**Background**

Workshop air arrives wet, dirty and at a pressure that wanders. Machine builders and workshops need one unit in the line, ahead of each machine, that cleans the air and holds it at a lower, chosen pressure. The product is a compressed air filter regulator. It joins a modular series of air-line units.

**Goals**

- Take up to 16 bar at the inlet and give any outlet pressure from 0.5 to 12 bar.
- Pass 3,000 l/min of free air with 10 bar supplied and 6 bar set, while the outlet falls by no more than 1 bar.
- Let a 5 bar swing in supply move the outlet by at most 0.3 bar.
- Bring the outlet pressure down when the setting is lowered, even if nothing draws air.
- Be set by bare hand with at most 2.5 N m, and lock against knocks. Locking may shift the pressure by 0.1 bar at most.
- Stop dirt of 50 µm and larger.
- Hold 40 cm³ of water where the user can see it. It is drained under pressure, without tools, into a hose of 5 to 6 mm bore.
- Protect the user if a see-through part cracks.

**Constraints**

- It fits between the series' connecting plates, 55 mm apart: port 17 mm, sealing land 33 mm, two M5 screws at 43 mm.
- It takes the series' M52 x 1.5 panel nut, and a G1/4 gauge at front or rear.
- Without gauge it is at most 300 mm high and 70 mm deep, in any state of use.
- Mass at most 850 g.
- It hangs upright, at -10 to 60 °C.
- 60,000 a year, at a factory cost of at most 15 euros.
- The maker produces pneumatic fittings. Tools must last five years of production. Assembly is by hand, with small bench presses and torque drivers.

---

## What the pressures ask for

Three loads size most of the unit.

- **Bowl.** Its seal runs in a 46.2 mm bore, so 16 bar pushes it down with 1,676 mm² × 1.6 MPa = 2,680 N.
- **Setting spring.** A sensing area 36 mm across gives 1,018 mm², or 102 N per bar. At 12 bar that is 1,221 N, plus 34 N for the valve's return spring: 1,255 N.
- **Hand.** All of that spring force must be wound up with less than 2.5 N m.

## One column between two plates

| Choice | Taken | Alternative, and why it loses |
|---|---|---|
| Layout | Regulator above filter, on one axis | Side by side needs two 55 mm modules; the plates leave room for one |
| Sensing | Diaphragm | A 36 mm piston has 113 mm of seal. At an assumed 0.4 N/mm it drags 45 N, or 0.44 bar; 0.3 is allowed |
| Valve | Balanced poppet | A plain one on the 12.4 mm seat line feels 121 mm² × 0.5 MPa = 60 N, or 0.6 bar, in a 5 bar swing |
| Bowl | Stands in a metal guard | Hung by its rim, the clear plastic would carry 2,680 N in tension for good |
| Body | Aluminium | Zinc spares the dies, but weighs 2.5 times as much: 463 g instead of 187 g would bring the unit to about 995 g; 850 is allowed |

The mass limit settles the last row, and the tools pay for it. An aluminium cavity lasts roughly 100,000 to 150,000 shots, and five years means 300,000 castings. Body and guard therefore each get three sets of cavity inserts, ordered with the die and fitted in turn.

## A spring that reaches 12 bar and still lets go

The main spring has 5 mm wire, 27.5 mm outside diameter and 5.5 active coils, for 102 N/mm. Eleven turns of an M8 left-hand screw move the nut 13.75 mm, so clockwise raises the pressure. With 0.15 mm of preload the spring ends at 102 × 13.9 = 1,418 N, 13 % over the need. It is then 42 mm long, or 40.5 mm with the diaphragm lifted to relieve; solid is 37.5 mm.

Backed off, it pushes with 15 N. The return spring's 34 N therefore shuts the valve. The longest spring allowed, 0.3 mm over, pushes with 102 × 0.45 = 46 N, and the outlet then rests at (46 − 34)/102 = about 0.1 bar. With the other pieces 0.4 mm out as well, it is about 0.5 bar.

Thread friction of 0.12 and washer friction of 0.10 give 1,255 N × (0.70 + 0.75 mm) = 1.8 N m. The PTFE-faced thrust washer earns its place: steel on the glass-filled bonnet, at 0.25, would bring the total to 3.2 N m.

## Opening far enough within one bar

The seat is 12 mm across, and the poppet can open 2.3 mm clear of its lip. Flow is limited by how far one bar of fall opens it. 102 N against 107 N/mm of both springs gives 0.95 mm, less the lip's 0.2 mm bite: 0.75 mm. At 0.2 l/s per mm² and bar absolute, with a discharge coefficient of 0.7, that passes about 2,600 l/min. It is too little.

So the diaphragm senses through a small tube in the outlet's throat, its mouth bevelled downstream. A large flow should draw the diaphragm chamber about 0.25 bar lower, an estimate. The valve then opens about 1 mm, for about 3,500 l/min.

Holes through the valve pin lead outlet pressure under the poppet's tail. The tail's bore nearly matches the seat, which leaves about 4 mm² unbalanced.

## Letting pressure out

The diaphragm's lower plate rests on the pin's ball end with a 1.5 mm hole above it. Too much outlet pressure lifts the plate off the pin, and air leaves through the bonnet's vents. Ribs in the bonnet end the lift at 1.5 mm.

## A knob that locks where it is left

The knob slides 4 mm on the screw's hexagon. Pushed in, its ten pointed ribs drop between thirty pointed teeth on the bonnet. One tooth is 1.25/30 = 0.042 mm of nut travel, or 0.04 bar, so locking shifts the setting by about half that. Pulled out, the ribs clear the teeth by about 0.75 mm. An O-ring on the screw holds the knob in either place.

## Spinning the water out and keeping it still

Inlet air turns down through sixteen slanted vanes, which throw drops against the bowl. Water runs past a skirted baffle that shelters the pool. The air passes inward through a 40 µm element.

Below the skirt there is π × 17.8² × 51 mm = 51 cm³, less about 3 for the drain. The guard's lower windows show the level. Two and a half turns open the drain; a clip stops the stem from coming out under pressure.

## Pieces and how they are made

| Pieces | Material | Process | What it asks |
|---|---|---|---|
| Body | Aluminium A380 | Cold-chamber die casting, machined, painted | Draft, cored pockets, 0.3 mm stock on side faces and in bores; first castings must show that the sensing tube's 1.1 mm wall fills |
| Guard | Aluminium A380 | Die casting, turned, tapped, coated | Drafted core, windows on slides |
| Bonnet | PA6-GF30 | Injection moulding | Gate on the axis, so no weld line in the roof |
| Bowl | PC | Injection moulding | 3 mm wall, gate on the axis |
| Knob, stop cap, relief seat, slip ring, swirl disc, filter holder, baffle, drain collar, drain stem | Acetal | Injection moulding | Threads formed in the tool, no lumps |
| Adjusting screw | Steel C10C | Cold heading, thread rolling, turning | Steps that head in line |
| Adjusting nut | Brass C260 | Cold forming, tapping | Hexagon flange and round hub formed along one axis |
| Spring plate | Steel S355 | Stamping | One thickness |
| Valve seat, poppet | Brass C360 | Turning | Faces that must run true cut in one chucking |
| Valve pin | Stainless 303 | Turning from bright bar | Bar diameter kept |
| Diaphragm, poppet face | NBR | Compression moulding on to a polyester ply and the poppet | Parting off the seals |
| Main and return springs | Spring steel, stainless 304 | Cold coiling | Clear of solid length |

Bought: sintered element, O-rings, thrust washer, end screw and washer, drain clip, and a G1/4 plug with bonded seal for the rear port. A gauge or a second plug closes the front one.

## Building it from both ends

1. Plug the rear port and push in the valve seat.
2. Screw in the filter holder with swirl disc, return spring and poppet; add element and baffle.
3. Stake relief seat, diaphragm and spring plate together and lay them in from above. The slip ring goes on the bead, so that the turning bonnet doesn't drag the rubber.
4. Stand the main spring on the spring plate, and the screw with its nut and thrust washer on the spring. Lower the bonnet over them and tighten it. Fit detent ring, knob and cap.
5. Join bowl and guard with the drain, grease the guard's thread, and screw them in as one. Dry, aluminium on aluminium could seize.

## Check against the brief

| Target | Verdict |
|---|---|
| 16 bar inlet | To be tested. Worked hoop stress: body 1.6 × 23.1/2.4 = 15 MPa beside the bowl's seal, bowl 1.6 × 19.3/2.2 = 14 MPa at its groove. Guard 2,680 N/235 mm² = 11 MPa at its thread relief |
| 0.5 to 12 bar outlet | Met with a spring of nominal length: 1,418 N against 1,255 N, and backed off it shuts. Not shown at the limits: the shortest allowed, with the other pieces 0.4 mm out, ends at 1,316 − 41 = 1,275 N; the longest leaves 0.1 to 0.5 bar. Seal friction and the spring rate's tolerance must still be added |
| 3,000 l/min | To be tested; about 3,500 worked, before seal friction and the element's pressure loss. If they take too much, seat and poppet must grow |
| Supply swing, 0.3 bar | To be tested; about 0.2 bar, nearly all seal friction |
| Pressure falls with the setting | Met, but slowly, through 1.8 mm², and with no draw only to 34/102 = 0.3 bar above the new setting |
| 2.5 N m | Met by calculation: 1.8 at 12 bar, 2.1 at the end stop |
| Lock against knocks, shift 0.1 bar | Shift met: about 0.02 bar. Knocks to be tested |
| 50 µm | Met: element rated 40 µm |
| 40 cm³, visible, drained by hand to a hose | Water met: about 48 cm³, with the level in sight up to π × 17.75² × 44.5 mm, less 3 = 41 cm³. Hose grip not shown: the nipple is smooth, 5.2 mm across and 2 mm long, and needs a barb that holds both bores |
| Protection from a cracked bowl | To be tested; the guard's windows are 9.5 mm wide |
| Plates, panel nut, gauge | Met: 17 mm port, 33 mm land and M5 at 43 mm on faces 55 mm apart; M52 x 1.5 on the bonnet; G1/4 front and rear |
| 300 × 70 mm | Met: 269 mm with knob out and drain open, 64.6 mm deep with both gauge ports plugged |
| 850 g | Met by calculation: 995 − 463 + 187 = about 720 g with the aluminium body |
| -10 to 60 °C | To be tested: creep of bowl and bonnet when hot, seals and freezing water when cold |
| Tools for five years | To be tested. Body and guard: 300,000 castings / 3 sets of inserts = 100,000 each, the low end of what an aluminium cavity lasts. The plastic moulds' life is still to be settled with their maker |
| 15 euros | Not costed; pieces, tools and assembly must be priced before release. Moulded threads and cold-formed screw and nut serve it. The extra inserts count against it: every 30,000 euros spent on them adds 0.10 euro a unit |

Two more weak spots remain. The bonnet's plastic roof carries the spring for good, so creep needs a long test at full load and 60 °C; if the roof fails it, a steel plate must back it. If the roof broke, the spring would throw the knob at the user. A roof of 4.5 mm would bear an estimated 30 MPa; it is 6 mm thick, which gives 30 × (4.5/6)² = 17 MPa and costs 1.5 mm of height. And the low end is sensitive to spring length: 0.7 mm too long, and the outlet can't be backed off below 0.5 bar. The free length of 55.95 mm may therefore be 0.3 mm over, which leaves 0.4 mm for the other pieces' errors, but 1 mm under. 1 mm short, the spring still ends at 1,418 − 102 = 1,316 N against 1,255 N, a force to be checked on delivered springs.

design.py (build123d, millimetres) builds the pieces and their assembly, and ends with product, the parts list, where each made piece names the folder of its shop programs. Its other words: bodies: what moves as one, the first standing still; joins: how the copies of a body hold; joints: a tree, each at 0 in the pose drawn; after: joints that move first; holds_by: the pair that keeps a setting, or hand, or load; stops: copies that meet at the end of a range; couples: gears, screws, belts and cables; springs: their two ends; order: each copy with the way it comes from, and how far; show: about six seconds of the product at work; stands: false if it is held, hung or bolted down; mounted: what a wall, door or bench holds; bends: pressed aside as the other moves; yearly: how many are made in a year; spec: the ratings, loads, sizes and flows of such a product. Part 1 of 2:

FILE: design.py
"""Compressed air filter regulator. Each piece is built about the main axis Z, knob up; air flows along +X."""
from math import radians, sqrt, tan

from build123d import *


# Threads: major diameter, pitch
PANEL_D, PANEL_PITCH = 52, 1.5  # M52x1.5, takes the panel nut
GAUGE_D, GAUGE_PITCH, GAUGE_DRILL = 13.157, 1.337, 11.8  # G1/4 port, ISO 228
BONNET_D, GUARD_THREAD_D, FINE = 50, 50, 1.5
HOLDER_D, DRAIN_COLLAR_D, EXTRA_FINE = 24, 18, 1
M8, M8_PITCH = 8, 1.25  # baffle and drain; left hand on the adjusting screw
M5, M5_PITCH, M5_DRILL = 5, 0.8, 4.2
M4, M4_PITCH, M4_DRILL = 4, 0.7, 3.3

# Body; levels count from the port axis
BODY_W, BODY_END, CORNER_D, PAD_H, EDGE_R = 55, 28, 64, 31, 0.8
PORT_D, LAND_D, PAD_WALL, POCKET_FLOOR_D, POCKET_DEPTH = 17, 33, 2.25, 51, 16
PLATE_SCREWS, BOSS_D, PLATE_THREAD, PLATE_HOLE = 43, 9, 10, 12.5  # face for a connecting plate, two M5
GAUGE_THREAD, GAUGE_HOLE, GAUGE_BLEED_D = 13.2, 15.3, 4
PLUG_D, PLUG_HEAD, PLUG_L, SPOT_D, SPOT_DEPTH = 18, 3, 12, 21.1, 0.5  # DIN 908 plug; the spot face centres its seal
PLUG_RING_D, PLUG_RING_BORE, PLUG_RING_T, PLUG_LIP_BORE, PLUG_LIP = 20.57, 16.2, 2.03, 13.74, 0.3  # bonded seal G1/4
DIAPHRAGM_Z, DECK_TOP, DECK_UNDER, GUIDE_Z = 16, 11, 8.5, 4
SEAL_Z, SEAT_Z, RIM_Z, SPIGOT_Z = -11.5, -9, -17.5, -17
CHAMBER_D, RING_ROOM_D, SEAL_BORE_D, SPIGOT_D, GUIDE_D = 43, 45, 46.2, 29, 4.2
SEAT_D, SEAT_BORE = 19, 5
ASPIRATOR_D, ASPIRATOR_BEVEL, SENSE_D, SENSE_R, SENSE_Z = 5.2, 60, 3, 8.3, 4
SEAL_LEAD, SEAT_LEAD, LEAD_ANGLE = 1.5, 1, 25  # lead-ins, wider at the mouth than their O-rings
STOCK, RUN_OUT, LEAD_IN = 0.3, 1.5, 0.5  # stock on machined faces; a thread's run-out in pitches; chamfers

# Bonnet and knob
RING_H, RING_BORE, BONNET_DECK = 12, 47, 3
NOSE_BORE, TOWER_H, TOWER_AF, TOWER_BORE_AF, ROOF_T, JOURNAL_D, JOURNAL_BORE = 41, 59.5, 36, 30, 6, 12, 12.2
LOCK_D, LOCK_BORE, LOCK_TEETH, LOCK_SLOT, FLANK_H, TOOTH_H = 31, 25, 30, 1.5, 2.3, 3.7
LOCK_RIBS, LOCK_RIB_T, POINT_ANGLE = 10, 1.25, 35  # teeth and ribs are pointed, so that they find each other
ROOF_R, STOP_RIBS, VENT_D, VENT_R = 2, 12, 1.8, 18.9
KNOB_Z, KNOB_H, KNOB_D, KNOB_WALL = 35.5, 66.5, 46.8, 1.8
GRIP_RIBS, RIB_FROM, RIB_W, RIB_D = 16, 23.5, 4.8, 49.5
PULL, CAP_D, CAP_T, CAP_STUD, DRIVE_AF = 4, 17.4, 2.5, 10, 10

# Adjusting screw, nut and springs
COLLAR_D, COLLAR_T, THRUST_D, THRUST_T, WASHER_T, JOURNAL_H = 18, 2.5, 24, 1.5, 1, 6.3
DETENT, DETENT_GROOVE_W, DETENT_RAMP = (7.5, 1.8), 2, 0.4
NUT_AF, NUT_FLANGE, NUT_H, NUT_SINK_D = 28.6, 3, 9.5, 10
TURNS = 11  # backed off, the spring may be 0.7 mm too long before the outlet passes the lowest setting, 0.5 bar
CAP_THREAD, CAP_HOLE, END_THREAD, END_HOLE = 11.3, 12.6, 8.5, 10.5
MAIN_WIRE, MAIN_D, MAIN_COILS, MAIN_PRELOAD, MAIN_RATE = 5, 27.5, 5.5, 0.15, 102  # N/mm; ends ground square; free length 55.95 +0.3/-1; 12 bar takes 1255 N
SPRING_HUB_D = MAIN_D - 2 * MAIN_WIRE - 0.5  # the nut's hub and the relief seat's head centre the main spring
RETURN_WIRE, RETURN_D, RETURN_COILS, RETURN_PRELOAD = 1, 6.5, 10, 6.5  # 34 N, over twice the friction of the poppet's O-ring at 16 bar

# Diaphragm and valve
WEB_T, PLY_T, BEAD_T, BEAD_W, BEAD_GAP, INNER_BEAD_R = 1.2, 0.3, 2, 1.3, 1.6, 9.4
DIAPHRAGM_D, DIAPHRAGM_HOLE, PLY_HOLE, WORKING_D, FOLD_R = 48, 15.6, 17.5, 36, 1
SLIP_D, SLIP_T, WEB_PINCH = 48.1, 1.2, 0.15
PLATE_D, PLATE_T, PLATE_BEND_R, PLATE_FLARE, STUD_D, STUD_BORE = 34, 1.5, 3, 35, 14, 10.4
RELIEF_D, RELIEF_T, RELIEF_HUB, RELIEF_MOUTH, RELIEF_BORE, STAKE_H = 28, 2, 2.5, 5, 1.5, 2.5
ORIFICE_D, SEAT_H, SEAT_FLANGE_D, SEAT_FLANGE_T, LIP_H, LIP_W, BITE = 12, 4.2, 22.5, 1.5, 1.5, 0.4, 0.2
SEAT_SPIGOT_D, SEAT_RING, SEAT_RING_AT = 18.9, (16.5, 1.5), 2
SMALL_GLAND, SMALL_GROOVE_W = 1.2, 2  # for O-rings of 1.5 cord
POPPET_D, POPPET_H, POPPET_HEAD, FACE_T, FACE_BORE = 15.5, 16, 4, 1.5, 8
TAIL_D, TAIL_RING, TAIL_RING_AT, TAIL_GROOVE_D, TAIL_GROOVE_W, WELL_D, WELL_DEPTH = 11.8, (8.5, 2), 13, 8.7, 2.6, 7, 10
PIN_D, FOOT_D, FOOT_H, FOOT_PRESS, BALANCE_D, BALANCE_AT = 4, 3, 5.5, 0.03, 1.5, 5

# Filter
VANES, SWIRL_H, SWIRL_D, VANE_RUN, VANE_T = 16, 4, 37.6, 5, 1.2
HOLDER_H, HOLDER_BORE, HOLDER_FLANGE, CUP_D, CUP_BORE, CUP_TOP, CUP_FLOOR = 10.2, 19.6, 4, 15, 12, 1, -15
ELEMENT_D, ELEMENT_BORE, ELEMENT_H, POST_THREAD, POST_AF = 28, 21, 45, 18, 12
BAFFLE_D, SKIRT_H, SKIRT_T, SLOTS, SLOT_W, BAFFLE_STUD, HEM_GAP = 30.4, 12.5, 1.2, 6, 3, 18.5, 1

# Guard and bowl; lengths count down from the guard's rim
GUARD_D, GUARD_SHOULDER, GUARD_TURN = 52, 9, -15
WAIST_FROM, WAIST_TO, WAIST_D, GUARD_END, END_D, END_R, CROWN = 53, 67, 48.6, 121.5, 47.6, 3.5, 1.5
HEX_AF, HEX_END = 22, 127.5
WINDOWS, WINDOW_W, WINDOW_ROWS = 4, 9.5, ((17, 49), (70, 109))
GUARD_BORE, GUARD_FLOOR, GUARD_NOSE, GUARD_RELIEF, CORE_DRAFT = 45, 118, 0.6, 2.25, 0.9
BOWL_WALL, BOWL_PLAY, BOWL_FLOOR, BOWL_HOLE = 3, 0.3, 114.5, 18.5
BOWL_TOP, BOWL_HEAD_D, BOWL_RING, BOWL_RING_AT, BOWL_GROOVE_W = 7, 45.9, (43, 2), 4.75, 2.5  # above the guard's rim

# Drain; levels count from the bowl's floor
DRAIN_COLLAR_L, GRIP_D, GRIP_H, GRIP_FLUTES = 12.5, 13.5, 7.5, 12
CONE_D, CONE_L, NIPPLE_D, NIPPLE_L, DRAIN_BORE = 9, 4.5, 5.2, 2, 3
DRAIN_FLANGE_D, DRAIN_FLANGE_T, DRAIN_PLAIN, DRAIN_AF, DRAIN_TOP, COLLAR_RING = 25, 2, 2.5, 13, 11.5, (18, 1.5)
THROAT_D, THROAT_TOP, THROAT_END, BARREL_D, BARREL_TOP, INLET_AT = 8.4, 4.5, -1.6, 10.4, -3.3, 2.6
DRAIN_RING, DRAIN_RING_AT, STEM_RING, STEM_RING_AT, CROSS_D, CROSS_AT = (6, 1.5), -0.4, (8, 1.5), -7, 2.2, -3.5
STEM_NECK_D, STEM_THREAD_FROM, STEM_CORE_D, STEM_TIP, DRAIN_TURNS = 6.4, 7, 2.4, 2.5, 2.5
CLIP_D, CLIP_BORE, CLIP_T = 11, 5, 0.7  # DIN 6799

# Strokes and levels that follow from the sizes above
NUT_TRAVEL, DRAIN_LIFT = TURNS * M8_PITCH, DRAIN_TURNS * M8_PITCH
LIFT, RELIEF_LIFT = DIAPHRAGM_Z - RELIEF_HUB - DECK_TOP, 1.5
NOSE = BODY_END - DIAPHRAGM_Z - BEAD_GAP - SLIP_T
ROOF_Z = BODY_END + TOWER_H
SCREW_Z = ROOF_Z - ROOF_T - THRUST_T
CAP_Z = KNOB_Z + KNOB_H - CAP_T
HEAD_H, SHANK_END = CAP_Z - SCREW_Z, COLLAR_T + NUT_H + NUT_TRAVEL
DETENT_AT = HEAD_H - PULL + 0.3  # the ring lies on the ramp at the top of the locked knob's bore
NUT_Z = SCREW_Z - COLLAR_T - NUT_FLANGE
PLATE_Z = DIAPHRAGM_Z + WEB_T
MAIN_LENGTH = NUT_Z - PLATE_Z - PLATE_T
POPPET_Z = SEAT_Z - SEAT_FLANGE_T - LIP_H + BITE
PIN_H = DIAPHRAGM_Z - RELIEF_HUB + RELIEF_MOUTH / 2 - PIN_D / 2 * (sqrt(2) - 1) - POPPET_Z  # the ball end lies in a 90 degree cone
HOLDER_Z = SPIGOT_Z - SWIRL_H
RETURN_LENGTH = POPPET_Z - POPPET_H + WELL_DEPTH - HOLDER_Z - CUP_FLOOR
POST_END = HOLDER_FLANGE + ELEMENT_H - 2.5
BAFFLE_Z = HOLDER_Z - HOLDER_FLANGE - ELEMENT_H
GUARD_Z = GUARD_SHOULDER - BODY_END
HEM_R = GUARD_BORE / 2 - (GUARD_Z - BAFFLE_Z + SKIRT_H) * tan(radians(CORE_DRAFT)) - BOWL_PLAY - BOWL_WALL - HEM_GAP
DRAIN_Z = GUARD_Z - BOWL_FLOOR
CLIP_AT = DRAIN_TOP + DRAIN_LIFT
STEM_END = -DRAIN_COLLAR_L - GRIP_H - CONE_L - NIPPLE_L


def section(*corners, plane=Plane.XZ):
    """A closed outline from corners (radius, height); a third number rounds that corner."""
    with BuildSketch() as outline:
        with BuildLine():
            Polyline(*[corner[:2] for corner in corners], close=True)
        make_face()
        for x, y, radius in (corner for corner in corners if len(corner) == 3):
            fillet(outline.vertices().sort_by_distance((x, y, 0))[0], radius)
    return plane * outline.sketch


def hexagon(across_flats, z=0, corner=0, rotation=0):
    with BuildSketch(Plane.XY.offset(z)) as outline:
        RegularPolygon(across_flats / 2, 6, major_radius=False, rotation=rotation)
        if corner:
            fillet(outline.vertices(), corner)
    return outline.sketch


def lean(length, degrees=0.6):
    """How far a drafted wall moves over its length."""
    return length * tan(radians(degrees))


def tapped_hole(d, drill, thread, depth, point=140):
    """A blind tapped hole from z = 0 down, with its countersink and the drill's point."""
    with BuildPart() as hole:
        revolve(section((0, 0), (d / 2 + 0.2, 0), (d / 2, -0.2), (d / 2, -thread), (drill / 2, -thread), (drill / 2, -depth),
                        (0, -depth - lean(drill / 2, 90 - point / 2))))
    return hole.part


def ring_groove(above, root, below, level, width=SMALL_GROOVE_W):
    """Corners of an O-ring's groove, from top to bottom, between lands of two radii."""
    return [(above, level + width / 2), (root, level + width / 2), (root, level - width / 2), (below, level - width / 2)]


def bore_radius(depth):
    """Inside of the guard at a depth under its rim; the bowl follows it."""
    return GUARD_BORE / 2 - lean(depth, CORE_DRAFT)


SIDE_FACES = [Plane((way * BODY_W / 2, 0, 0), x_dir=(0, 1, 0), z_dir=(way, 0, 0)) for way in (-1, 1)]  # inlet, outlet
GAUGE_FACES = [Plane((0, way * BODY_W / 2, 0), x_dir=(1, 0, 0), z_dir=(0, way, 0)) for way in (-1, 1)]  # front, rear
SPOT_DEPTHS = (0, SPOT_DEPTH)
SPOT_FACE = GAUGE_FACES[1].offset(-SPOT_DEPTH)


def aspirator(d):
    """The sensing tube in the outlet's throat, or its bore. Its mouth is bevelled downstream, so that the flow draws air from under the diaphragm."""
    with BuildPart() as tube:
        with BuildSketch(Plane.XY.offset(DECK_TOP)), Locations((SENSE_R, 0)):
            Circle(d / 2)
        extrude(amount=SENSE_Z - DECK_TOP - lean(SENSE_D / 2, ASPIRATOR_BEVEL), taper=1.5)
        split(bisect_by=Plane((SENSE_R, 0, SENSE_Z), z_dir=(-lean(1, ASPIRATOR_BEVEL), 0, 1)))
    return tube.part


def bowl_side_core():
    """The rooms that open toward the bowl: the inlet's ring room, and the outlet chamber over the valve."""
    guard, holder, seat, seal = (d / 2 - STOCK for d in (GUARD_THREAD_D - FINE, HOLDER_D - EXTRA_FINE, SEAT_D, SEAL_BORE_D))
    ring, spigot = RING_ROOM_D / 2, SPIGOT_D / 2
    with BuildPart() as ducts:  # the outlet and both gauge ports cross the ring room
        for face, r in ((SIDE_FACES[1], PORT_D / 2 + 2.5), *((face, GAUGE_D / 2 + 2.2) for face in GAUGE_FACES)):
            with BuildSketch(Plane(face.origin, x_dir=Vector(0, 0, 1).cross(face.z_dir), z_dir=face.z_dir)):
                with BuildLine():
                    arc = CenterArc((0, 0), r, 182, 176)
                    Polyline(arc @ 1, (r + lean(DECK_TOP, 2), DECK_TOP), (-r - lean(DECK_TOP, 2), DECK_TOP), arc @ 0)
                make_face()
            extrude(amount=-BODY_W / 2)
    with BuildPart() as core:
        revolve(section((guard, -BODY_END), (guard - 0.3, RIM_Z - STOCK), (seal, RIM_Z - STOCK), (ring, SEAL_Z),
                        (ring - 0.4, DECK_UNDER, 1), (spigot + 0.6, DECK_UNDER, 1), (spigot, SPIGOT_Z - STOCK), (spigot, -BODY_END)))
        add(ducts.part, mode=Mode.SUBTRACT)
        revolve(section((0, -BODY_END), (spigot, -BODY_END), (spigot, SPIGOT_Z - STOCK), (holder, SPIGOT_Z - STOCK), (holder - 0.3, SEAT_Z - STOCK),
                        (seat, SEAT_Z - STOCK), (seat - 0.6, DECK_UNDER, 0.5), (GUIDE_D, DECK_UNDER), (GUIDE_D - 0.3, GUIDE_Z, 0.5), (0, GUIDE_Z)))
        add(aspirator(ASPIRATOR_D), mode=Mode.SUBTRACT)
    return core.part


def side_core(face):
    """The port and the four pockets of one side face."""
    with BuildPart() as core:
        with BuildSketch(face.offset(STOCK)) as pockets:
            Rectangle(BODY_W - 2 * PAD_WALL, PAD_H - 2 * PAD_WALL)
            Circle(LAND_D / 2, mode=Mode.SUBTRACT)
            Rectangle(PLATE_SCREWS, BOSS_D / 3, mode=Mode.SUBTRACT)
            with GridLocations(PLATE_SCREWS, 0, 2, 1):
                Circle(BOSS_D / 2, mode=Mode.SUBTRACT)
            fillet(pockets.vertices().filter_by(lambda corner: abs(corner.Y) > BOSS_D / 4), 0.8)
        extrude(amount=-POCKET_DEPTH, taper=1.5)
        Cylinder(POCKET_FLOOR_D / 2, PAD_H, mode=Mode.SUBTRACT)
        with BuildSketch(face.offset(STOCK)), GridLocations(PLATE_SCREWS, 0, 2, 1):  # cored leads for the screws
            Circle(M5_DRILL / 2 - 0.2)
        extrude(amount=-PLATE_HOLE, taper=1.5)
        with BuildSketch(face.offset(STOCK)):
            Circle(PORT_D / 2)
        extrude(amount=-8, taper=1.5)
        if face.z_dir.X > 0:  # the outlet narrows and rises over the valve seat
            with BuildSketch(face.offset(STOCK - 8)):
                Circle(PORT_D / 2 - lean(8, 1.5))
            with BuildSketch(face.offset(-23)), Locations((0, 2.2)):
                Circle(5.8)
            loft()
            add(aspirator(ASPIRATOR_D), mode=Mode.SUBTRACT)
    return core.part


def gauge_core(face):
    """The cored lead of a gauge port."""
    with BuildPart() as core:
        with BuildSketch(face):
            Circle(GAUGE_DRILL / 2 - 0.1)
        extrude(amount=STOCK - GAUGE_HOLE, taper=1.5)
    return core.part


def body_casting():
    """The body as it leaves the die, with stock on the side faces and in the bores."""
    bore, chamber = (BONNET_D - FINE) / 2 - STOCK, CHAMBER_D / 2
    with BuildPart() as casting:
        with BuildSketch():
            Circle(CORNER_D / 2 + lean(PAD_H / 2, 1))
        extrude(amount=BODY_END, both=True, taper=1)
        Box(BODY_W + 2 * STOCK, BODY_W, 2 * BODY_END, mode=Mode.INTERSECT)
        Box(BODY_W + 2 * STOCK, BODY_W, PAD_H)
        ends = casting.edges().group_by(Axis.Z)
        fillet(ends[0] + ends[-1] + casting.edges().filter_by(Axis.Z), EDGE_R)
        revolve(section((0, BODY_END), (bore, BODY_END), (bore - 0.3, DIAPHRAGM_Z + STOCK), (chamber, DIAPHRAGM_Z + STOCK),
                        (chamber - 0.3, DECK_TOP, 1.5), (0, DECK_TOP)), mode=Mode.SUBTRACT)  # diaphragm chamber
        with BuildSketch(Plane.XY.offset(DECK_TOP + 2)), GridLocations(0, 32, 1, 2):  # hollows over the gauge ducts
            RectangleRounded(13, 8, 1.5)
        extrude(amount=-4.2, taper=5, mode=Mode.SUBTRACT)
        fillet(casting.edges(Select.LAST).group_by(Axis.Z)[0], 0.8)
        add([bowl_side_core(), *map(side_core, SIDE_FACES), *map(gauge_core, GAUGE_FACES), aspirator(SENSE_D)], mode=Mode.SUBTRACT)
    return casting.part


def threaded_bore(d, pitch, mouth, floor):
    """Corners of a bore that is threaded from its mouth to a run-out before its floor."""
    way = 1 if floor > mouth else -1
    end = floor - way * RUN_OUT * pitch
    return [(d / 2 + 0.2, mouth), (d / 2, mouth + way * 0.2), (d / 2, end), ((d - pitch) / 2, end), ((d - pitch) / 2, floor)]


def seal_bore(d, lead, mouth, floor):
    """Corners of a smooth bore that an O-ring enters from below."""
    return [(d / 2 + lean(lead, LEAD_ANGLE), mouth), (d / 2, mouth + lead), (d / 2, floor)]


def make_body():
    step = SEAL_BORE_D / 2 - 2
    with BuildPart() as body:
        add(body_casting())
        Box(BODY_W, CORNER_D, CORNER_D, mode=Mode.INTERSECT)
        # Turned seats for bonnet, guard, bowl seal, holder and valve seat
        revolve(section((0, BODY_END), *threaded_bore(BONNET_D, FINE, BODY_END, DIAPHRAGM_Z), (0, DIAPHRAGM_Z)), mode=Mode.SUBTRACT)
        revolve(section((0, -BODY_END), *threaded_bore(GUARD_THREAD_D, FINE, -BODY_END, RIM_Z), *seal_bore(SEAL_BORE_D, SEAL_LEAD, RIM_Z, SEAL_Z),
                        (step, SEAL_Z), (step, SPIGOT_Z), *threaded_bore(HOLDER_D, EXTRA_FINE, SPIGOT_Z, SEAT_Z),
                        *seal_bore(SEAT_D, SEAT_LEAD, SEAT_Z, SEAT_Z + SEAT_BORE), (0, SEAT_Z + SEAT_BORE)), mode=Mode.SUBTRACT)
        Cylinder(GUIDE_D / 2, 2 * BODY_END, mode=Mode.SUBTRACT)
        with Locations(*SIDE_FACES), GridLocations(PLATE_SCREWS, 0, 2, 1):
            add(tapped_hole(M5, M5_DRILL, PLATE_THREAD, PLATE_HOLE), mode=Mode.SUBTRACT)
        with Locations(GAUGE_FACES[1]):
            Cylinder(SPOT_D / 2, 2 * SPOT_DEPTH, mode=Mode.SUBTRACT)
        for face, spot in zip(GAUGE_FACES, SPOT_DEPTHS):
            with Locations(face.offset(-spot)):
                add(tapped_hole(GAUGE_D, GAUGE_DRILL, GAUGE_THREAD - spot, GAUGE_HOLE - spot, 180), mode=Mode.SUBTRACT)
                Hole(GAUGE_BLEED_D / 2, BODY_W / 2 - spot)
    return body.part


def make_bonnet():
    """Origin: the shoulder that seats on the body; it is tightened to 12 N m."""
    ring, thread, nose = PANEL_D / 2, BONNET_D / 2, BONNET_D / 2 - 1
    stop = PLATE_Z + plate_outline(PLATE_T)[1][1] + RELIEF_LIFT - BODY_END
    root, flank = LOCK_SLOT / 2, LOCK_SLOT / 2 + lean(FLANK_H, 1.5)
    mouth = flank + lean(TOOTH_H - FLANK_H, POINT_ANGLE)
    with BuildPart() as bonnet:  # the nose turns on the slip ring
        revolve(section((NOSE_BORE / 2, -NOSE, 0.3), (nose, -NOSE), (thread, 1 - NOSE), (thread, 0), (ring, 0), (ring, RING_H - 0.8), (ring - 0.8, RING_H),
                        (RING_BORE / 2, RING_H), (RING_BORE / 2 - 0.2, BONNET_DECK, 1), (0, BONNET_DECK), (0, 0), (NOSE_BORE / 2 - 0.2, 0, 0.5)))
        # Spring tower with spanner flats, and the hexagon that guides the nut
        extrude(hexagon(TOWER_AF, corner=5), TOWER_H, taper=0.5)
        fillet(bonnet.edges().group_by(Axis.Z)[-1] + bonnet.edges(Select.NEW), 0.5)
        extrude(hexagon(TOWER_BORE_AF, corner=ROOF_R + 1), TOWER_H - ROOF_T, taper=0.5, mode=Mode.SUBTRACT)
        fillet(bonnet.edges(Select.LAST).group_by(Axis.Z)[-1], ROOF_R)
        with BuildSketch(), PolarLocations(TOWER_BORE_AF / 2 + 0.9, STOP_RIBS, 180 / STOP_RIBS):  # ribs that stop the spring plate when it relieves
            Rectangle(5.6, 1.8, align=(Align.MIN, Align.CENTER))
        extrude(amount=stop, taper=0.6)
        with BuildPart(mode=Mode.PRIVATE) as teeth:  # locking teeth: slots with straight flanks, whose mouths meet in ridges
            with BuildSketch():
                Circle(LOCK_D / 2)
                Circle(LOCK_BORE / 2, mode=Mode.SUBTRACT)
            extrude(amount=TOOTH_H - 0.1, taper=1.5)
            slot = section((root, 0), (flank, FLANK_H), (mouth, TOOTH_H), (-mouth, TOOTH_H), (-flank, FLANK_H), (-root, 0), plane=Plane.YZ.offset(LOCK_BORE / 2 - 1))
            with PolarLocations(0, LOCK_TEETH):
                add(extrude(slot, LOCK_D / 6, dir=(1, 0, 0), mode=Mode.PRIVATE), mode=Mode.SUBTRACT)
        with Locations((0, 0, TOWER_H)):
            add(teeth.part)
        with BuildSketch():  # bearing of the screw and two vents
            Circle(JOURNAL_BORE / 2)
            with GridLocations(0, 2 * VENT_R, 1, 2):
                Circle(VENT_D / 2)
        extrude(amount=TOWER_H, mode=Mode.SUBTRACT)
    return bonnet.part


def make_knob():
    """Origin: the lower edge of the skirt."""
    r, hub, roof = KNOB_D / 2, ROOF_Z - KNOB_Z, KNOB_H - CAP_T
    top, mouth, well, floor = r - lean(KNOB_H - RIB_FROM), r - lean(RIB_FROM), CAP_D / 2 + 0.3, roof - PULL
    inside, bore, half = mouth - KNOB_WALL, DRIVE_AF / 2 + 0.2, LOCK_RIB_T / 2
    point, land = hub + 0.2, bore - lean(floor - hub, 0.5)
    shoulder = point + lean(half, 90 - POINT_ANGLE)
    root = half + lean(roof - shoulder, 0.5)
    with BuildPart() as knob:
        revolve(section((inside, 0), (mouth, 0), (r, RIB_FROM), (top, KNOB_H, 1.2), (well + 0.2, KNOB_H, 0.5), (well, floor, 0.4), (0, floor), (0, hub),
                        (7.6, hub), (7.8, floor - 2), (well + 1.8, floor - 2, 1.5), (well + 2, roof, 0.8), (inside - lean(roof, 1), roof, 0.8)))
        with BuildPart(mode=Mode.PRIVATE) as rib:
            with BuildSketch(Plane.XY.offset(RIB_FROM)):
                with Locations((RIB_D / 2 - 1.5, 0)):
                    Rectangle(3, RIB_W)
            extrude(amount=KNOB_H - RIB_FROM - 1, taper=0.5)
            fillet(rib.faces().sort_by(Axis.X)[-1].edges().sort_by(Axis.Z)[1:], 0.6)
        with PolarLocations(0, GRIP_RIBS):
            add(rib.part)
        blade = section((0, point), (half, shoulder), (root, roof), (-root, roof), (-half, shoulder), plane=Plane.YZ.offset(bore + 1.6))
        with PolarLocations(0, LOCK_RIBS):  # ribs whose lower edges lock in the bonnet's teeth
            add(extrude(blade, inside - bore - 1.6, dir=(1, 0, 0), mode=Mode.PRIVATE))
        revolve(section((0, floor), (well, floor, 0.4), (well + 0.2, KNOB_H), (0, KNOB_H)), mode=Mode.SUBTRACT)  # well for the stop cap
        extrude(hexagon(2 * bore, hub), floor - hub, taper=0.5, mode=Mode.SUBTRACT)
        # A lead-in below, and the ramp behind which the detent ring springs out when the knob is pushed home
        revolve(section((0, hub), (bore + 0.5, hub), (land - 0.2, hub + 0.8), (land - 0.2, floor - DETENT_RAMP - 0.2), (land + DETENT_RAMP, floor), (0, floor)), mode=Mode.SUBTRACT)
    return knob.part


def make_stop_cap():
    """Ends the knob's pull."""
    with BuildPart() as cap:
        revolve(section((0, -CAP_STUD), (M5 / 2 - LEAD_IN, -CAP_STUD), (M5 / 2, LEAD_IN - CAP_STUD), (M5 / 2, 0), (CAP_D / 2, 0),
                        (CAP_D / 2 - 0.03, CAP_T, 0.5), (1, CAP_T), (0.9, 2 - CAP_STUD, 0.4), (0, 2 - CAP_STUD)))
        with BuildSketch(Plane.XY.offset(CAP_T)):  # slot for a screwdriver 1.2 x 8
            Rectangle(9, 1.3)
        extrude(amount=-1.4, taper=1, mode=Mode.SUBTRACT)
    return cap.part


def make_adjusting_screw():
    """Origin: the collar's bearing face."""
    journal, blank = JOURNAL_D / 2 - 0.05, (M8 - 0.65 * M8_PITCH) / 2
    with BuildPart() as screw:
        revolve(section((0, -SHANK_END), (M8 / 2, -SHANK_END), (M8 / 2, -COLLAR_T - M8_PITCH), (blank, -COLLAR_T - M8_PITCH), (blank, -COLLAR_T),
                        (COLLAR_D / 2, -COLLAR_T, 0.4), (COLLAR_D / 2, 0, 0.4), (journal, 0), (journal, JOURNAL_H), (0, JOURNAL_H)))
        extrude(hexagon(DRIVE_AF), HEAD_H)
        with Locations((0, 0, DETENT_AT)):
            Cylinder(JOURNAL_D / 2, DETENT_GROOVE_W, mode=Mode.SUBTRACT)
            Cylinder(DETENT[0] / 2, DETENT_GROOVE_W)
        with Locations((0, 0, HEAD_H)):
            add(tapped_hole(M5, M5_DRILL, CAP_THREAD, CAP_HOLE, 118), mode=Mode.SUBTRACT)
        with Locations(Location((0, 0, -SHANK_END), (180, 0, 0))):
            add(tapped_hole(M4, M4_DRILL, END_THREAD, END_HOLE, 118), mode=Mode.SUBTRACT)
    return screw.part


def make_adjusting_nut():
    """Origin: the face that the spring bears on."""
    with BuildPart() as nut:
        extrude(hexagon(NUT_AF), NUT_FLANGE)
        Cylinder(NUT_AF / 2 + 1.6, 2 * NUT_FLANGE, mode=Mode.INTERSECT)
        revolve(section((0, 0), (SPRING_HUB_D / 2, 0), (SPRING_HUB_D / 2, NUT_FLANGE - NUT_H, 1), (0, NUT_FLANGE - NUT_H)))
        with Locations((0, 0, NUT_FLANGE)):
            CounterSinkHole(M8 / 2, NUT_SINK_D / 2, NUT_H, 90)  # clears the run-out of the screw's thread
    return nut.part


def plate_outline(offset, rim=PLATE_D / 2):
    """The spring plate's underside (offset 0) or top (its thickness): flat, bend and flared lip."""
    radius = PLATE_BEND_R + PLATE_T - offset
    corner = MAIN_D / 2 + lean(radius, PLATE_FLARE / 2)
    return [(corner, offset, radius), (rim, offset + lean(rim - corner, PLATE_FLARE))]


def make_spring_plate():
    """Carries the main spring."""
    hole = STUD_D / 2 + 0.05
    with BuildPart() as plate:
        revolve(section((hole, 0), *plate_outline(0), *plate_outline(PLATE_T)[::-1], (hole, PLATE_T)))
    return plate.part


def web_section(low, high, hole, rim):
    """A layer of the diaphragm between two heights and two radii."""
    under = -FOLD_R - 2 * WEB_T
    with BuildSketch() as web:
        for height, mode in ((high, Mode.ADD), (low, Mode.SUBTRACT)):
            add(section((hole, under), (rim, under), (rim, height), (hole, height), plane=Plane.XY), mode=mode)
            with Locations((WORKING_D / 2, 0)):
                Circle(FOLD_R + height, mode=mode)
    return Plane.XZ * web.sketch


def make_diaphragm_ply():
    """Woven polyester on the dry side carries the pressure."""
    with BuildPart() as ply:
        revolve(web_section(WEB_T - PLY_T, WEB_T, PLY_HOLE / 2, DIAPHRAGM_D / 2 - BEAD_W + 0.4))
    return ply.part


def make_diaphragm():
    """The rubber that is moulded on to the ply. Drawn free: both beads are squeezed by a fifth when fitted."""
    rim = DIAPHRAGM_D / 2
    with BuildPart() as diaphragm:
        revolve(web_section(0, WEB_T - PLY_T, DIAPHRAGM_HOLE / 2, rim))
        add(make_ring(PLY_HOLE, DIAPHRAGM_HOLE, WEB_T))
        revolve(section((rim, 0), (rim, BEAD_T, 0.6), (rim - BEAD_W, BEAD_T, 0.6), (rim - BEAD_W, 0)))
        Torus(INNER_BEAD_R, BEAD_T - WEB_T)
        add(make_diaphragm_ply(), mode=Mode.SUBTRACT)
    return diaphragm.part


def make_slip_ring():
    """Lies still on the diaphragm's bead while the bonnet turns."""
    bore, bead, lip, top = WORKING_D / 2 + FOLD_R + WEB_T, DIAPHRAGM_D / 2 - BEAD_W, WEB_T - WEB_PINCH, BEAD_GAP + SLIP_T
    with BuildPart() as ring:
        revolve(section((bore, lip, 0.8), (bead - 0.3, lip), (bead - 0.2, BEAD_GAP), (SLIP_D / 2, BEAD_GAP), (SLIP_D / 2, top), (bore, top)))
    return ring.part


def make_relief_seat(staked=True):
    """The diaphragm's lower plate. Its hollow stud is staked over the spring plate, to a head that centres the main spring."""
    stud, hollow, hub, rim, bore = STUD_D / 2, STUD_BORE / 2, DIAPHRAGM_HOLE / 2, SPRING_HUB_D / 2, RELIEF_BORE / 2
    grip, gland = WEB_T + PLATE_T, WEB_T - BEAD_GAP
    proud = STAKE_H * (rim**2 - hollow**2) / (stud**2 - hollow**2)
    head = [(stud, grip), (rim, grip), (rim, grip + STAKE_H, 0.4), (hollow, grip + STAKE_H)] if staked else [(stud - 0.02, grip + proud), (hollow + 0.02, grip + proud)]
    with BuildPart() as seat:
        revolve(section((RELIEF_MOUTH / 2, -RELIEF_HUB), (4, -RELIEF_HUB), (4.5, -RELIEF_T, 0.5), (RELIEF_D / 2, -RELIEF_T), (RELIEF_D / 2 - 0.03, 0, 0.8),
                        (INNER_BEAD_R + 2, 0), (INNER_BEAD_R + 1.6, gland), (hub, gland), (hub, WEB_T), (stud + 0.04, WEB_T), *head,
                        (hollow - 0.1, 0.4, 0.8), (bore, 0.4), (bore, RELIEF_MOUTH / 2 - bore - RELIEF_HUB)))
        with BuildSketch(Plane.XY.offset(-RELIEF_T)), PolarLocations(10.5, 8):  # pads carry the main spring when the supply is off
            RectangleRounded(5, 3, 0.8)
        extrude(amount=RELIEF_T - RELIEF_HUB, taper=5)
    return seat.part


def make_valve_seat():
    """Origin: the shoulder, against which the inlet pressure holds it."""
    r, spigot, lip = ORIFICE_D / 2, SEAT_SPIGOT_D / 2, -SEAT_FLANGE_T - LIP_H
    with BuildPart() as seat:
        revolve(section((r, SEAT_H), (spigot - LEAD_IN, SEAT_H), (spigot, SEAT_H - LEAD_IN), *ring_groove(spigot, SEAT_D / 2 - SMALL_GLAND, spigot, SEAT_RING_AT),
                        (spigot, 0), (SEAT_FLANGE_D / 2, 0), (SEAT_FLANGE_D / 2, -SEAT_FLANGE_T), (r + LIP_W + LIP_H, -SEAT_FLANGE_T), (r + LIP_W, lip), (r, lip)))
    return seat.part


def make_poppet():
    """Origin: its top, level with the rubber face."""
    tail = TAIL_D / 2
    with BuildPart() as poppet:
        revolve(section((FOOT_D / 2, 0), (FACE_BORE / 2, 0), (FACE_BORE / 2, -FACE_T), (POPPET_D / 2, -FACE_T), (POPPET_D / 2, LEAD_IN - POPPET_HEAD),
                        (POPPET_D / 2 - LEAD_IN, -POPPET_HEAD), (tail, -POPPET_HEAD), *ring_groove(tail, TAIL_GROOVE_D / 2, tail, -TAIL_RING_AT, TAIL_GROOVE_W),
                        (tail, LEAD_IN - POPPET_H), (tail - LEAD_IN, -POPPET_H), (WELL_D / 2, -POPPET_H), (WELL_D / 2, WELL_DEPTH - POPPET_H),
                        (FOOT_D / 2, WELL_DEPTH - POPPET_H)))
    return poppet.part


def make_ring(outside, bore, height):
    """Washers, the poppet's rubber face, the filter element, and the springs at their fitted length."""
    with BuildPart() as ring:
        with BuildSketch():
            Circle(outside / 2)
            Circle(bore / 2, mode=Mode.SUBTRACT)
        extrude(amount=height)
    return ring.part


def make_poppet_face():
    return make_ring(POPPET_D, FACE_BORE, FACE_T)


def make_main_spring():
    return make_ring(MAIN_D, MAIN_D - 2 * MAIN_WIRE, MAIN_LENGTH)


def make_return_spring():
    return make_ring(RETURN_D, RETURN_D - 2 * RETURN_WIRE, RETURN_LENGTH)


def make_valve_pin():
    """Origin: the shoulder. Its holes lead outlet pressure under the poppet's tail, from above where the seat's jet strikes it."""
    r, foot, depth = PIN_D / 2, (FOOT_D + FOOT_PRESS) / 2, BALANCE_AT + 1
    with BuildPart() as pin:
        revolve(section((BALANCE_D / 2, -FOOT_H), (foot - 0.2, -FOOT_H), (foot, LEAD_IN - FOOT_H), (foot, 0), (r, 0), (r, PIN_H - r), (0, PIN_H - r),
                        (0, depth + lean(BALANCE_D / 2, 31)), (BALANCE_D / 2, depth)))
        with Locations((0, 0, PIN_H - r)):
            Sphere(r, arc_size1=0, align=None)
        with Locations((0, 0, BALANCE_AT)):
            Cylinder(BALANCE_D / 2, 2 * PIN_D, rotation=(0, 90, 0), mode=Mode.SUBTRACT)
    return pin.part


def make_swirl_disc():
    """Its slanted vanes spin the air that enters the bowl."""
    run = VANE_RUN / 2
    with BuildPart() as disc:
        with BuildPart(mode=Mode.PRIVATE) as vane:
            extrude(section((-run, 0), (VANE_T / 2 - run, 0), (run, SWIRL_H - VANE_T), (run, SWIRL_H), (run - VANE_T / 2, SWIRL_H), (-run, VANE_T),
                            plane=Plane.YZ.offset(HOLDER_D / 2 + 1)), SWIRL_D / 4, dir=(1, 0, 0))
            Cylinder(SWIRL_D / 2, 2 * SWIRL_H, mode=Mode.INTERSECT)
        add(make_ring(SPIGOT_D, HOLDER_D + 0.3, SWIRL_H))
        with PolarLocations(0, VANES):
            add(vane.part)
    return disc.part


def make_filter_holder():
    """Origin: the flange's top. The cup in its middle guides the poppet."""
    thread, bore, cup, slide, under = HOLDER_D / 2, HOLDER_BORE / 2, CUP_D / 2, CUP_BORE / 2, CUP_FLOOR - 2.5
    with BuildPart() as holder:
        revolve(section((bore, 0), (bore + 0.2, HOLDER_H), (thread - LEAD_IN, HOLDER_H), (thread, HOLDER_H - LEAD_IN), (thread, 0), (SPIGOT_D / 2, 0),
                        (SPIGOT_D / 2 - 0.03, -HOLDER_FLANGE), (bore + 0.1, -HOLDER_FLANGE)))
        with BuildSketch():  # four ribs carry the cup and centre the element
            with PolarLocations((ELEMENT_BORE - 0.4) / 4, 4, 45):
                Rectangle((ELEMENT_BORE - 0.4) / 2, 1.8)
            Circle(slide + 0.5, mode=Mode.SUBTRACT)
        extrude(amount=CUP_FLOOR, taper=0.6)
        revolve(section((0, CUP_FLOOR), (slide, CUP_FLOOR, 0.8), (slide + lean(CUP_TOP - CUP_FLOOR, 0.5), CUP_TOP - 1), (slide + 0.6, CUP_TOP), (cup - 0.1, CUP_TOP),
                        (cup, 0), (cup - 0.16, under, 0.3), (0, under)))
        extrude(hexagon(POST_AF - 0.1, -POST_END, corner=1), POST_END + under, taper=-0.5)
        revolve(section((0, -POST_END), (M8 / 2, -POST_END), (M8 / 2, POST_THREAD - POST_END), (3.3, POST_THREAD - POST_END), (3.1, under, 0.8), (0, under)), mode=Mode.SUBTRACT)
    return holder.part


def baffle_slot():
    """One slot of the skirt, wider upward for draft."""
    with BuildPart() as slot:
        with BuildSketch(Plane.XY.offset(-SKIRT_H)):
            with Locations((BAFFLE_D / 2 - 0.9, 0)):
                Rectangle(6, SLOT_W, align=(Align.MIN, Align.CENTER))
        extrude(amount=SKIRT_H, taper=-0.6)
    return slot.part


def make_baffle():
    """Origin: the face that clamps the element. The skirt hangs clear of the bowl, which turns round it."""
    top, spigot = BAFFLE_D / 2, ELEMENT_BORE / 2 - 0.2
    with BuildPart() as baffle:
        revolve(section((0, BAFFLE_STUD), (M8 / 2 - 0.7, BAFFLE_STUD), (M8 / 2, BAFFLE_STUD - 0.7), (M8 / 2, 1.5), (spigot - 0.3, 1.5), (spigot, 0), (top, 0),
                        (HEM_R, -SKIRT_H), (HEM_R - SKIRT_T, -SKIRT_H), (top - 0.8, -2), (spigot - 1, -2), (spigot - 2, -0.5), (2, -0.5, 0.8),
                        (1.8, BAFFLE_STUD - 2, 0.6), (0, BAFFLE_STUD - 2)))
        with BuildPart(mode=Mode.PRIVATE) as pad:  # the slot leaves a fin of it on each side
            with BuildSketch(Plane.XY.offset(-1)):
                with Locations((top - 1, 0)):
                    Rectangle(6, SLOT_W + 2 * SKIRT_T + 0.2, align=(Align.MIN, Align.CENTER))
            extrude(amount=1 - SKIRT_H, taper=0.6)
            revolve(section((0, 0), (top - 0.5, 0), (HEM_R - 0.5, -SKIRT_H), (0, -SKIRT_H)), mode=Mode.INTERSECT)
        with PolarLocations(0, SLOTS):
            add(pad.part)
            add(baffle_slot(), mode=Mode.SUBTRACT)
    return baffle.part


def make_bowl():
    """Origin: the guard's rim. It stands on the guard's floor, which takes the end load of the pressure."""
    head, hole, gland = BOWL_HEAD_D / 2, BOWL_HOLE / 2, COLLAR_RING[0] / 2 + SMALL_GROOVE_W
    outer, inner = (lambda depth: bore_radius(depth) - BOWL_PLAY), (lambda depth: bore_radius(depth) - BOWL_PLAY - BOWL_WALL)
    with BuildPart() as bowl:
        revolve(section((inner(-BOWL_TOP), BOWL_TOP), (head - LEAD_IN, BOWL_TOP), (head, BOWL_TOP - LEAD_IN),
                        *ring_groove(head, BOWL_RING[0] / 2, head, BOWL_RING_AT, BOWL_GROOVE_W), (head, 2), (outer(-1), 1, 1),
                        (outer(GUARD_FLOOR), -GUARD_FLOOR, 2.5), (hole, -GUARD_FLOOR), (hole, -BOWL_FLOOR - SMALL_GLAND),
                        (gland, -BOWL_FLOOR - SMALL_GLAND, 0.3), (gland + 0.05, -BOWL_FLOOR), (inner(BOWL_FLOOR), -BOWL_FLOOR, 3)))
    return bowl.part


def guard_core():
    """The inside of the guard, and the cored lead of the drain's thread."""
    lead = (DRAIN_COLLAR_D - EXTRA_FINE) / 2 - STOCK
    with BuildPart() as core:
        revolve(section((0, STOCK), (bore_radius(-STOCK), STOCK), (bore_radius(GUARD_FLOOR), -GUARD_FLOOR, 2), (lead, -GUARD_FLOOR),
                        (lead - lean(HEX_END - GUARD_FLOOR, 2), -HEX_END), (0, -HEX_END)))
    return core.part


def window_core():
    """One window of each row, toward +X."""
    with BuildPart() as core:
        with BuildSketch(Plane.YZ.offset(GUARD_D / 2 + 1)):
            for start, end in WINDOW_ROWS:
                with Locations((0, -(start + end) / 2)):
                    RectangleRounded(WINDOW_W + 0.4, end - start + 0.4, 1.5)
        extrude(amount=-9, taper=4)
    return core.part


def guard_casting():
    """The guard as it leaves the die, with stock for its rim, thread and shoulder."""
    r, spigot, shoulder = GUARD_D / 2, GUARD_THREAD_D / 2 + STOCK, STOCK - GUARD_SHOULDER
    with BuildPart() as casting:
        revolve(section((0, STOCK), (spigot, STOCK), (spigot + 0.2, shoulder), (r + 0.2, shoulder), (r - 0.2, -WAIST_FROM, 40),
                        (WAIST_D / 2, -WAIST_TO, 40), (END_D / 2, -GUARD_END, END_R), (HEX_AF / 2 - 2, -GUARD_END - CROWN), (0, -GUARD_END - CROWN)))
        extrude(hexagon(HEX_AF, -HEX_END, corner=1, rotation=45), HEX_END - GUARD_END + 1, taper=-2)
        fillet(casting.edges(Select.NEW) + casting.edges().group_by(Axis.Z)[0], 0.6)
        add(guard_core(), mode=Mode.SUBTRACT)
        with PolarLocations(0, WINDOWS):
            add(window_core(), mode=Mode.SUBTRACT)
    return casting.part


def make_guard():
    """Origin: the rim. Its shoulder seats on the body."""
    thread, root, relief, drain = GUARD_THREAD_D / 2, GUARD_THREAD_D / 2 - 1, GUARD_RELIEF - GUARD_SHOULDER, DRAIN_COLLAR_D / 2
    with BuildPart() as guard:
        add(guard_casting())
        revolve(section((0, 0), (root, 0), (root, -GUARD_NOSE), (thread, -GUARD_NOSE - 1), (thread, relief), (root, relief), (root, -GUARD_SHOULDER),
                        (GUARD_D, -GUARD_SHOULDER), (GUARD_D, 1), (0, 1)), mode=Mode.SUBTRACT)  # thread and relief
        revolve(section((0, -GUARD_FLOOR), (drain, -GUARD_FLOOR), (drain, 0.2 - HEX_END), (drain + 0.2, -HEX_END), (0, -HEX_END)), mode=Mode.SUBTRACT)
    return guard.part


def cross_hole(level):
    """The collar's two inlets, and the stem's."""
    with BuildPart() as hole:
        with Locations((0, 0, level)):
            Cylinder(CROSS_D / 2, 2 * DRAIN_FLANGE_D, rotation=(90, 0, 0))
    return hole.part


def make_drain_collar():
    """The drain's body. Origin: the flange's underside. A socket screws it from inside the bowl into the guard, and it holds the two together."""
    r, flange, throat, barrel, end = DRAIN_COLLAR_D / 2, DRAIN_FLANGE_D / 2, THROAT_D / 2, BARREL_D / 2, -DRAIN_COLLAR_L
    with BuildPart() as collar:
        revolve(section((0, DRAIN_FLANGE_T), (flange - 0.03, DRAIN_FLANGE_T, 0.6), (flange, 0), (r, 0), (r, end + LEAD_IN), (r - LEAD_IN, end), (0, end)))
        extrude(hexagon(DRAIN_AF), DRAIN_TOP, taper=0.5)
        revolve(section((0, DRAIN_TOP), (M8 / 2, DRAIN_TOP), (M8 / 2, THROAT_TOP), (throat - 0.05, THROAT_TOP), (throat + 0.01, THROAT_END), (barrel - 0.03, BARREL_TOP),
                        (barrel + 0.05, end + 1), (barrel + 0.5, end), (0, end)), mode=Mode.SUBTRACT)
        add(cross_hole(INLET_AT), mode=Mode.SUBTRACT)
    return collar.part


def stem_cores():
    """The stem's bore, and the hollow that keeps the wall of its thread even."""
    top, tip = CROSS_AT + CROSS_D / 2 + 0.2, CLIP_AT + STEM_TIP
    with BuildPart() as cores:
        revolve(section((0, STEM_END), (DRAIN_BORE / 2, STEM_END), (DRAIN_BORE / 2 - lean(top - STEM_END, 0.5), top), (0, top)))
        revolve(section((0, tip), (STEM_CORE_D / 2, tip), (STEM_CORE_D / 2 - lean(tip - top, 0.5), top + 2.5), (0, top + 2.5)))
    return cores.part


def make_drain_stem():
    """Stem, grip and nipple in one. Unscrewed, its upper O-ring leaves the throat and water passes to the cross hole; the lower one stays in its bore."""
    r, neck, throat, barrel, clip = M8 / 2, STEM_NECK_D / 2, THROAT_D / 2 - 0.1, BARREL_D / 2 - 0.1, CLIP_BORE / 2
    lip, tip, upper, lower, grip = throat - 0.4, CLIP_AT + STEM_TIP, DRAIN_RING_AT + 2, STEM_RING_AT + 2.1, -DRAIN_COLLAR_L - GRIP_H
    with BuildPart() as stem:
        with BuildSketch(Plane.XY.offset(-DRAIN_COLLAR_L)):
            Circle(GRIP_D / 2)
            with PolarLocations(GRIP_D / 2 + 0.2, GRIP_FLUTES, 180 / GRIP_FLUTES):
                Circle(0.9, mode=Mode.SUBTRACT)
        extrude(amount=-GRIP_H, taper=1)
        revolve(section((0, grip), (CONE_D / 2, grip), (CONE_D / 2 - 0.3, grip - 1.5), (NIPPLE_D / 2 + 0.1, grip - CONE_L), (NIPPLE_D / 2, STEM_END, 0.4), (0, STEM_END)))
        revolve(section((0, tip), (neck, tip, 0.4), (neck, CLIP_AT + CLIP_T + 0.05), (clip, CLIP_AT + CLIP_T + 0.05), (clip, CLIP_AT), (r - LEAD_IN, CLIP_AT), (r, CLIP_AT - LEAD_IN),
                        (r, STEM_THREAD_FROM), (neck, STEM_THREAD_FROM - 0.8), (neck, upper + 0.5), (lip, upper), *ring_groove(lip, DRAIN_RING[0] / 2, throat, DRAIN_RING_AT),
                        (throat, lower), (barrel, lower), *ring_groove(barrel, STEM_RING[0] / 2, barrel, STEM_RING_AT),
                        (barrel, -DRAIN_COLLAR_L), (0, -DRAIN_COLLAR_L)))
        add([stem_cores(), cross_hole(CROSS_AT)], mode=Mode.SUBTRACT)
    return stem.part


def make_drain_clip():
    """Ends the stem's opening travel, so that it can't be screwed out under pressure."""
    with BuildPart() as clip:
        add(make_ring(CLIP_D, CLIP_BORE, CLIP_T))
        Box(CLIP_D, 0.84 * CLIP_BORE, CLIP_D, align=(Align.MIN, Align.CENTER, Align.CENTER), mode=Mode.SUBTRACT)
    return clip.part


def make_o_ring(bore, cord):
    with BuildPart() as ring:
        Torus((bore + cord) / 2, cord / 2)
    return ring.part


def make_plug_ring_lip():
    """The bonded seal's rubber, drawn free."""
    r, web = PLUG_LIP_BORE / 2, PLUG_RING_BORE / 2
    crest = [(r + 0.3, -PLUG_LIP), (r + 0.6, -PLUG_LIP)]
    with BuildPart() as lip:
        revolve(section((r, 0.6), *crest, (web, 0), (web, PLUG_RING_T), *[(x, PLUG_RING_T - z) for x, z in crest[::-1]], (r, PLUG_RING_T - 0.6)))
    return lip.part


def make_gauge_plug():
    """DIN 908 G1/4. Origin: the collar's underside."""
    r, neck, run_out = GAUGE_D / 2, GAUGE_D / 2 - 0.8 * GAUGE_PITCH, -RUN_OUT * GAUGE_PITCH
    with BuildPart() as plug:
        revolve(section((0, -PLUG_L), (r - 1, -PLUG_L), (r, 1 - PLUG_L), (r, run_out), (neck, run_out), (neck, 0), (PLUG_D / 2, 0),
                        (PLUG_D / 2, PLUG_HEAD - LEAD_IN), (PLUG_D / 2 - LEAD_IN, PLUG_HEAD), (0, PLUG_HEAD)))
        extrude(hexagon(6, PLUG_HEAD), -7, mode=Mode.SUBTRACT)
    return plug.part


def make_end_screw():
    """ISO 7380 M4x8, set with thread locker."""
    with BuildPart() as screw:
        revolve(section((0, -8), (M4 / 2, -8), (M4 / 2, 0), (3.8, 0), (3.8, 0.4), (2.6, 2.2, 1.5), (0, 2.2)))
        extrude(hexagon(2.5, 2.2), -1.3, mode=Mode.SUBTRACT)
    return screw.part


AXIS_Z = BODY_W / 2 - SPOT_DEPTH + PLUG_RING_T + PLUG_HEAD
LYING = Location((0, 0, AXIS_Z), (-90, 0, 0))


def at(level, turn=0):
    return LYING * Location((0, 0, level), (0, 0, turn))


def spot(level, x=0):
    return [x, level, AXIS_Z]

if __name__ == "__main__":
    assembly = Compound(children=[
        at(0) * make_body(),  # Body-1
        LYING * SPOT_FACE.location * make_ring(PLUG_RING_D, PLUG_RING_BORE, PLUG_RING_T),  # Plug ring-1
        LYING * SPOT_FACE.location * make_plug_ring_lip(),  # Plug ring lip-1
        LYING * SPOT_FACE.offset(PLUG_RING_T).location * make_gauge_plug(),  # Gauge plug-1
        at(BODY_END) * make_bonnet(),  # Bonnet-1
        at(KNOB_Z) * make_knob(),  # Knob-1
        at(CAP_Z) * make_stop_cap(),  # Stop cap-1
        at(SCREW_Z) * make_adjusting_screw(),  # Adjusting screw-1
        at(SCREW_Z + DETENT_AT) * make_o_ring(*DETENT),  # Detent ring-1
        at(SCREW_Z) * make_ring(THRUST_D, JOURNAL_D, THRUST_T),  # Thrust washer-1
        at(NUT_Z) * make_adjusting_nut(),  # Adjusting nut-1
        at(SCREW_Z - SHANK_END - WASHER_T) * make_ring(12, 4.3, WASHER_T),  # End washer-1
        at(SCREW_Z - SHANK_END - WASHER_T) * Rot(180, 0, 0) * make_end_screw(),  # End screw-1
        at(PLATE_Z + PLATE_T) * make_main_spring(),  # Main spring-1
        at(PLATE_Z) * make_spring_plate(),  # Spring plate-1
        at(DIAPHRAGM_Z) * make_diaphragm(),  # Diaphragm-1
        at(DIAPHRAGM_Z) * make_diaphragm_ply(),  # Diaphragm ply-1
        at(DIAPHRAGM_Z) * make_slip_ring(),  # Slip ring-1
        at(DIAPHRAGM_Z) * make_relief_seat(),  # Relief seat-1
        at(SEAT_Z) * make_valve_seat(),  # Valve seat-1
        at(SEAT_Z + SEAT_RING_AT) * make_o_ring(*SEAT_RING),  # Seat O-ring-1
        at(POPPET_Z) * make_valve_pin(),  # Valve pin-1
        at(POPPET_Z) * make_poppet(),  # Poppet-1
        at(POPPET_Z - FACE_T) * make_poppet_face(),  # Poppet face-1
        at(POPPET_Z - TAIL_RING_AT) * make_o_ring(*TAIL_RING),  # Poppet O-ring-1
        at(HOLDER_Z + CUP_FLOOR) * make_return_spring(),  # Return spring-1
        at(HOLDER_Z) * make_swirl_disc(),  # Swirl disc-1
        at(HOLDER_Z) * make_filter_holder(),  # Filter holder-1
        at(BAFFLE_Z) * make_ring(ELEMENT_D, ELEMENT_BORE, ELEMENT_H),  # Filter element-1
        at(BAFFLE_Z) * make_baffle(),  # Baffle-1
        at(GUARD_Z) * make_bowl(),  # Bowl-1
        at(GUARD_Z + BOWL_RING_AT) * make_o_ring(*BOWL_RING),  # Bowl O-ring-1
        at(GUARD_Z, GUARD_TURN) * make_guard(),  # Guard-1
        at(DRAIN_Z) * make_drain_collar(),  # Drain collar-1
        at(DRAIN_Z - SMALL_GLAND / 2) * make_o_ring(*COLLAR_RING),  # Collar O-ring-1
        at(DRAIN_Z) * make_drain_stem(),  # Drain stem-1
        at(DRAIN_Z + DRAIN_RING_AT) * make_o_ring(*DRAIN_RING),  # Drain O-ring-1
        at(DRAIN_Z + STEM_RING_AT) * make_o_ring(*STEM_RING),  # Stem O-ring-1
        at(DRAIN_Z + CLIP_AT) * make_drain_clip(),  # Drain clip-1
    ])


def thread(male, d, pitch, start, end, **more):
    return {"male": male, "d": d, "pitch": pitch, "from": [0, 0, start], "to": [0, 0, end], **more}


def made(folder, material, finish, *threads, **more):
    return {"folder": folder, "material": material, "finish": finish, **({"threads": list(threads)} if threads else {}), **more}


def o_ring(size):
    return {"bought": "ORING {}x{}".format(*size), "material": "rubber NBR", "finish": "black rubber"}


def put(copy, way=None, travel=None):
    return {"put": [copy], **({"from": way, "travel": travel} if way else {})}


UP, DOWN = [0, 1, 0], [0, -1, 0]  # toward the knob, toward the drain
ACETAL, GREY, BLUE = "acetal (POM)", "#dcdde0 paint", "#1e8cf0 plastic"
BONDED_SEAL = "bonded seal G 1/4, 13.74 x 20.57 x 2.03, nitrile, 400 bar"

product = {
    "name": "Compressed air filter regulator",
    "yearly": 60000,
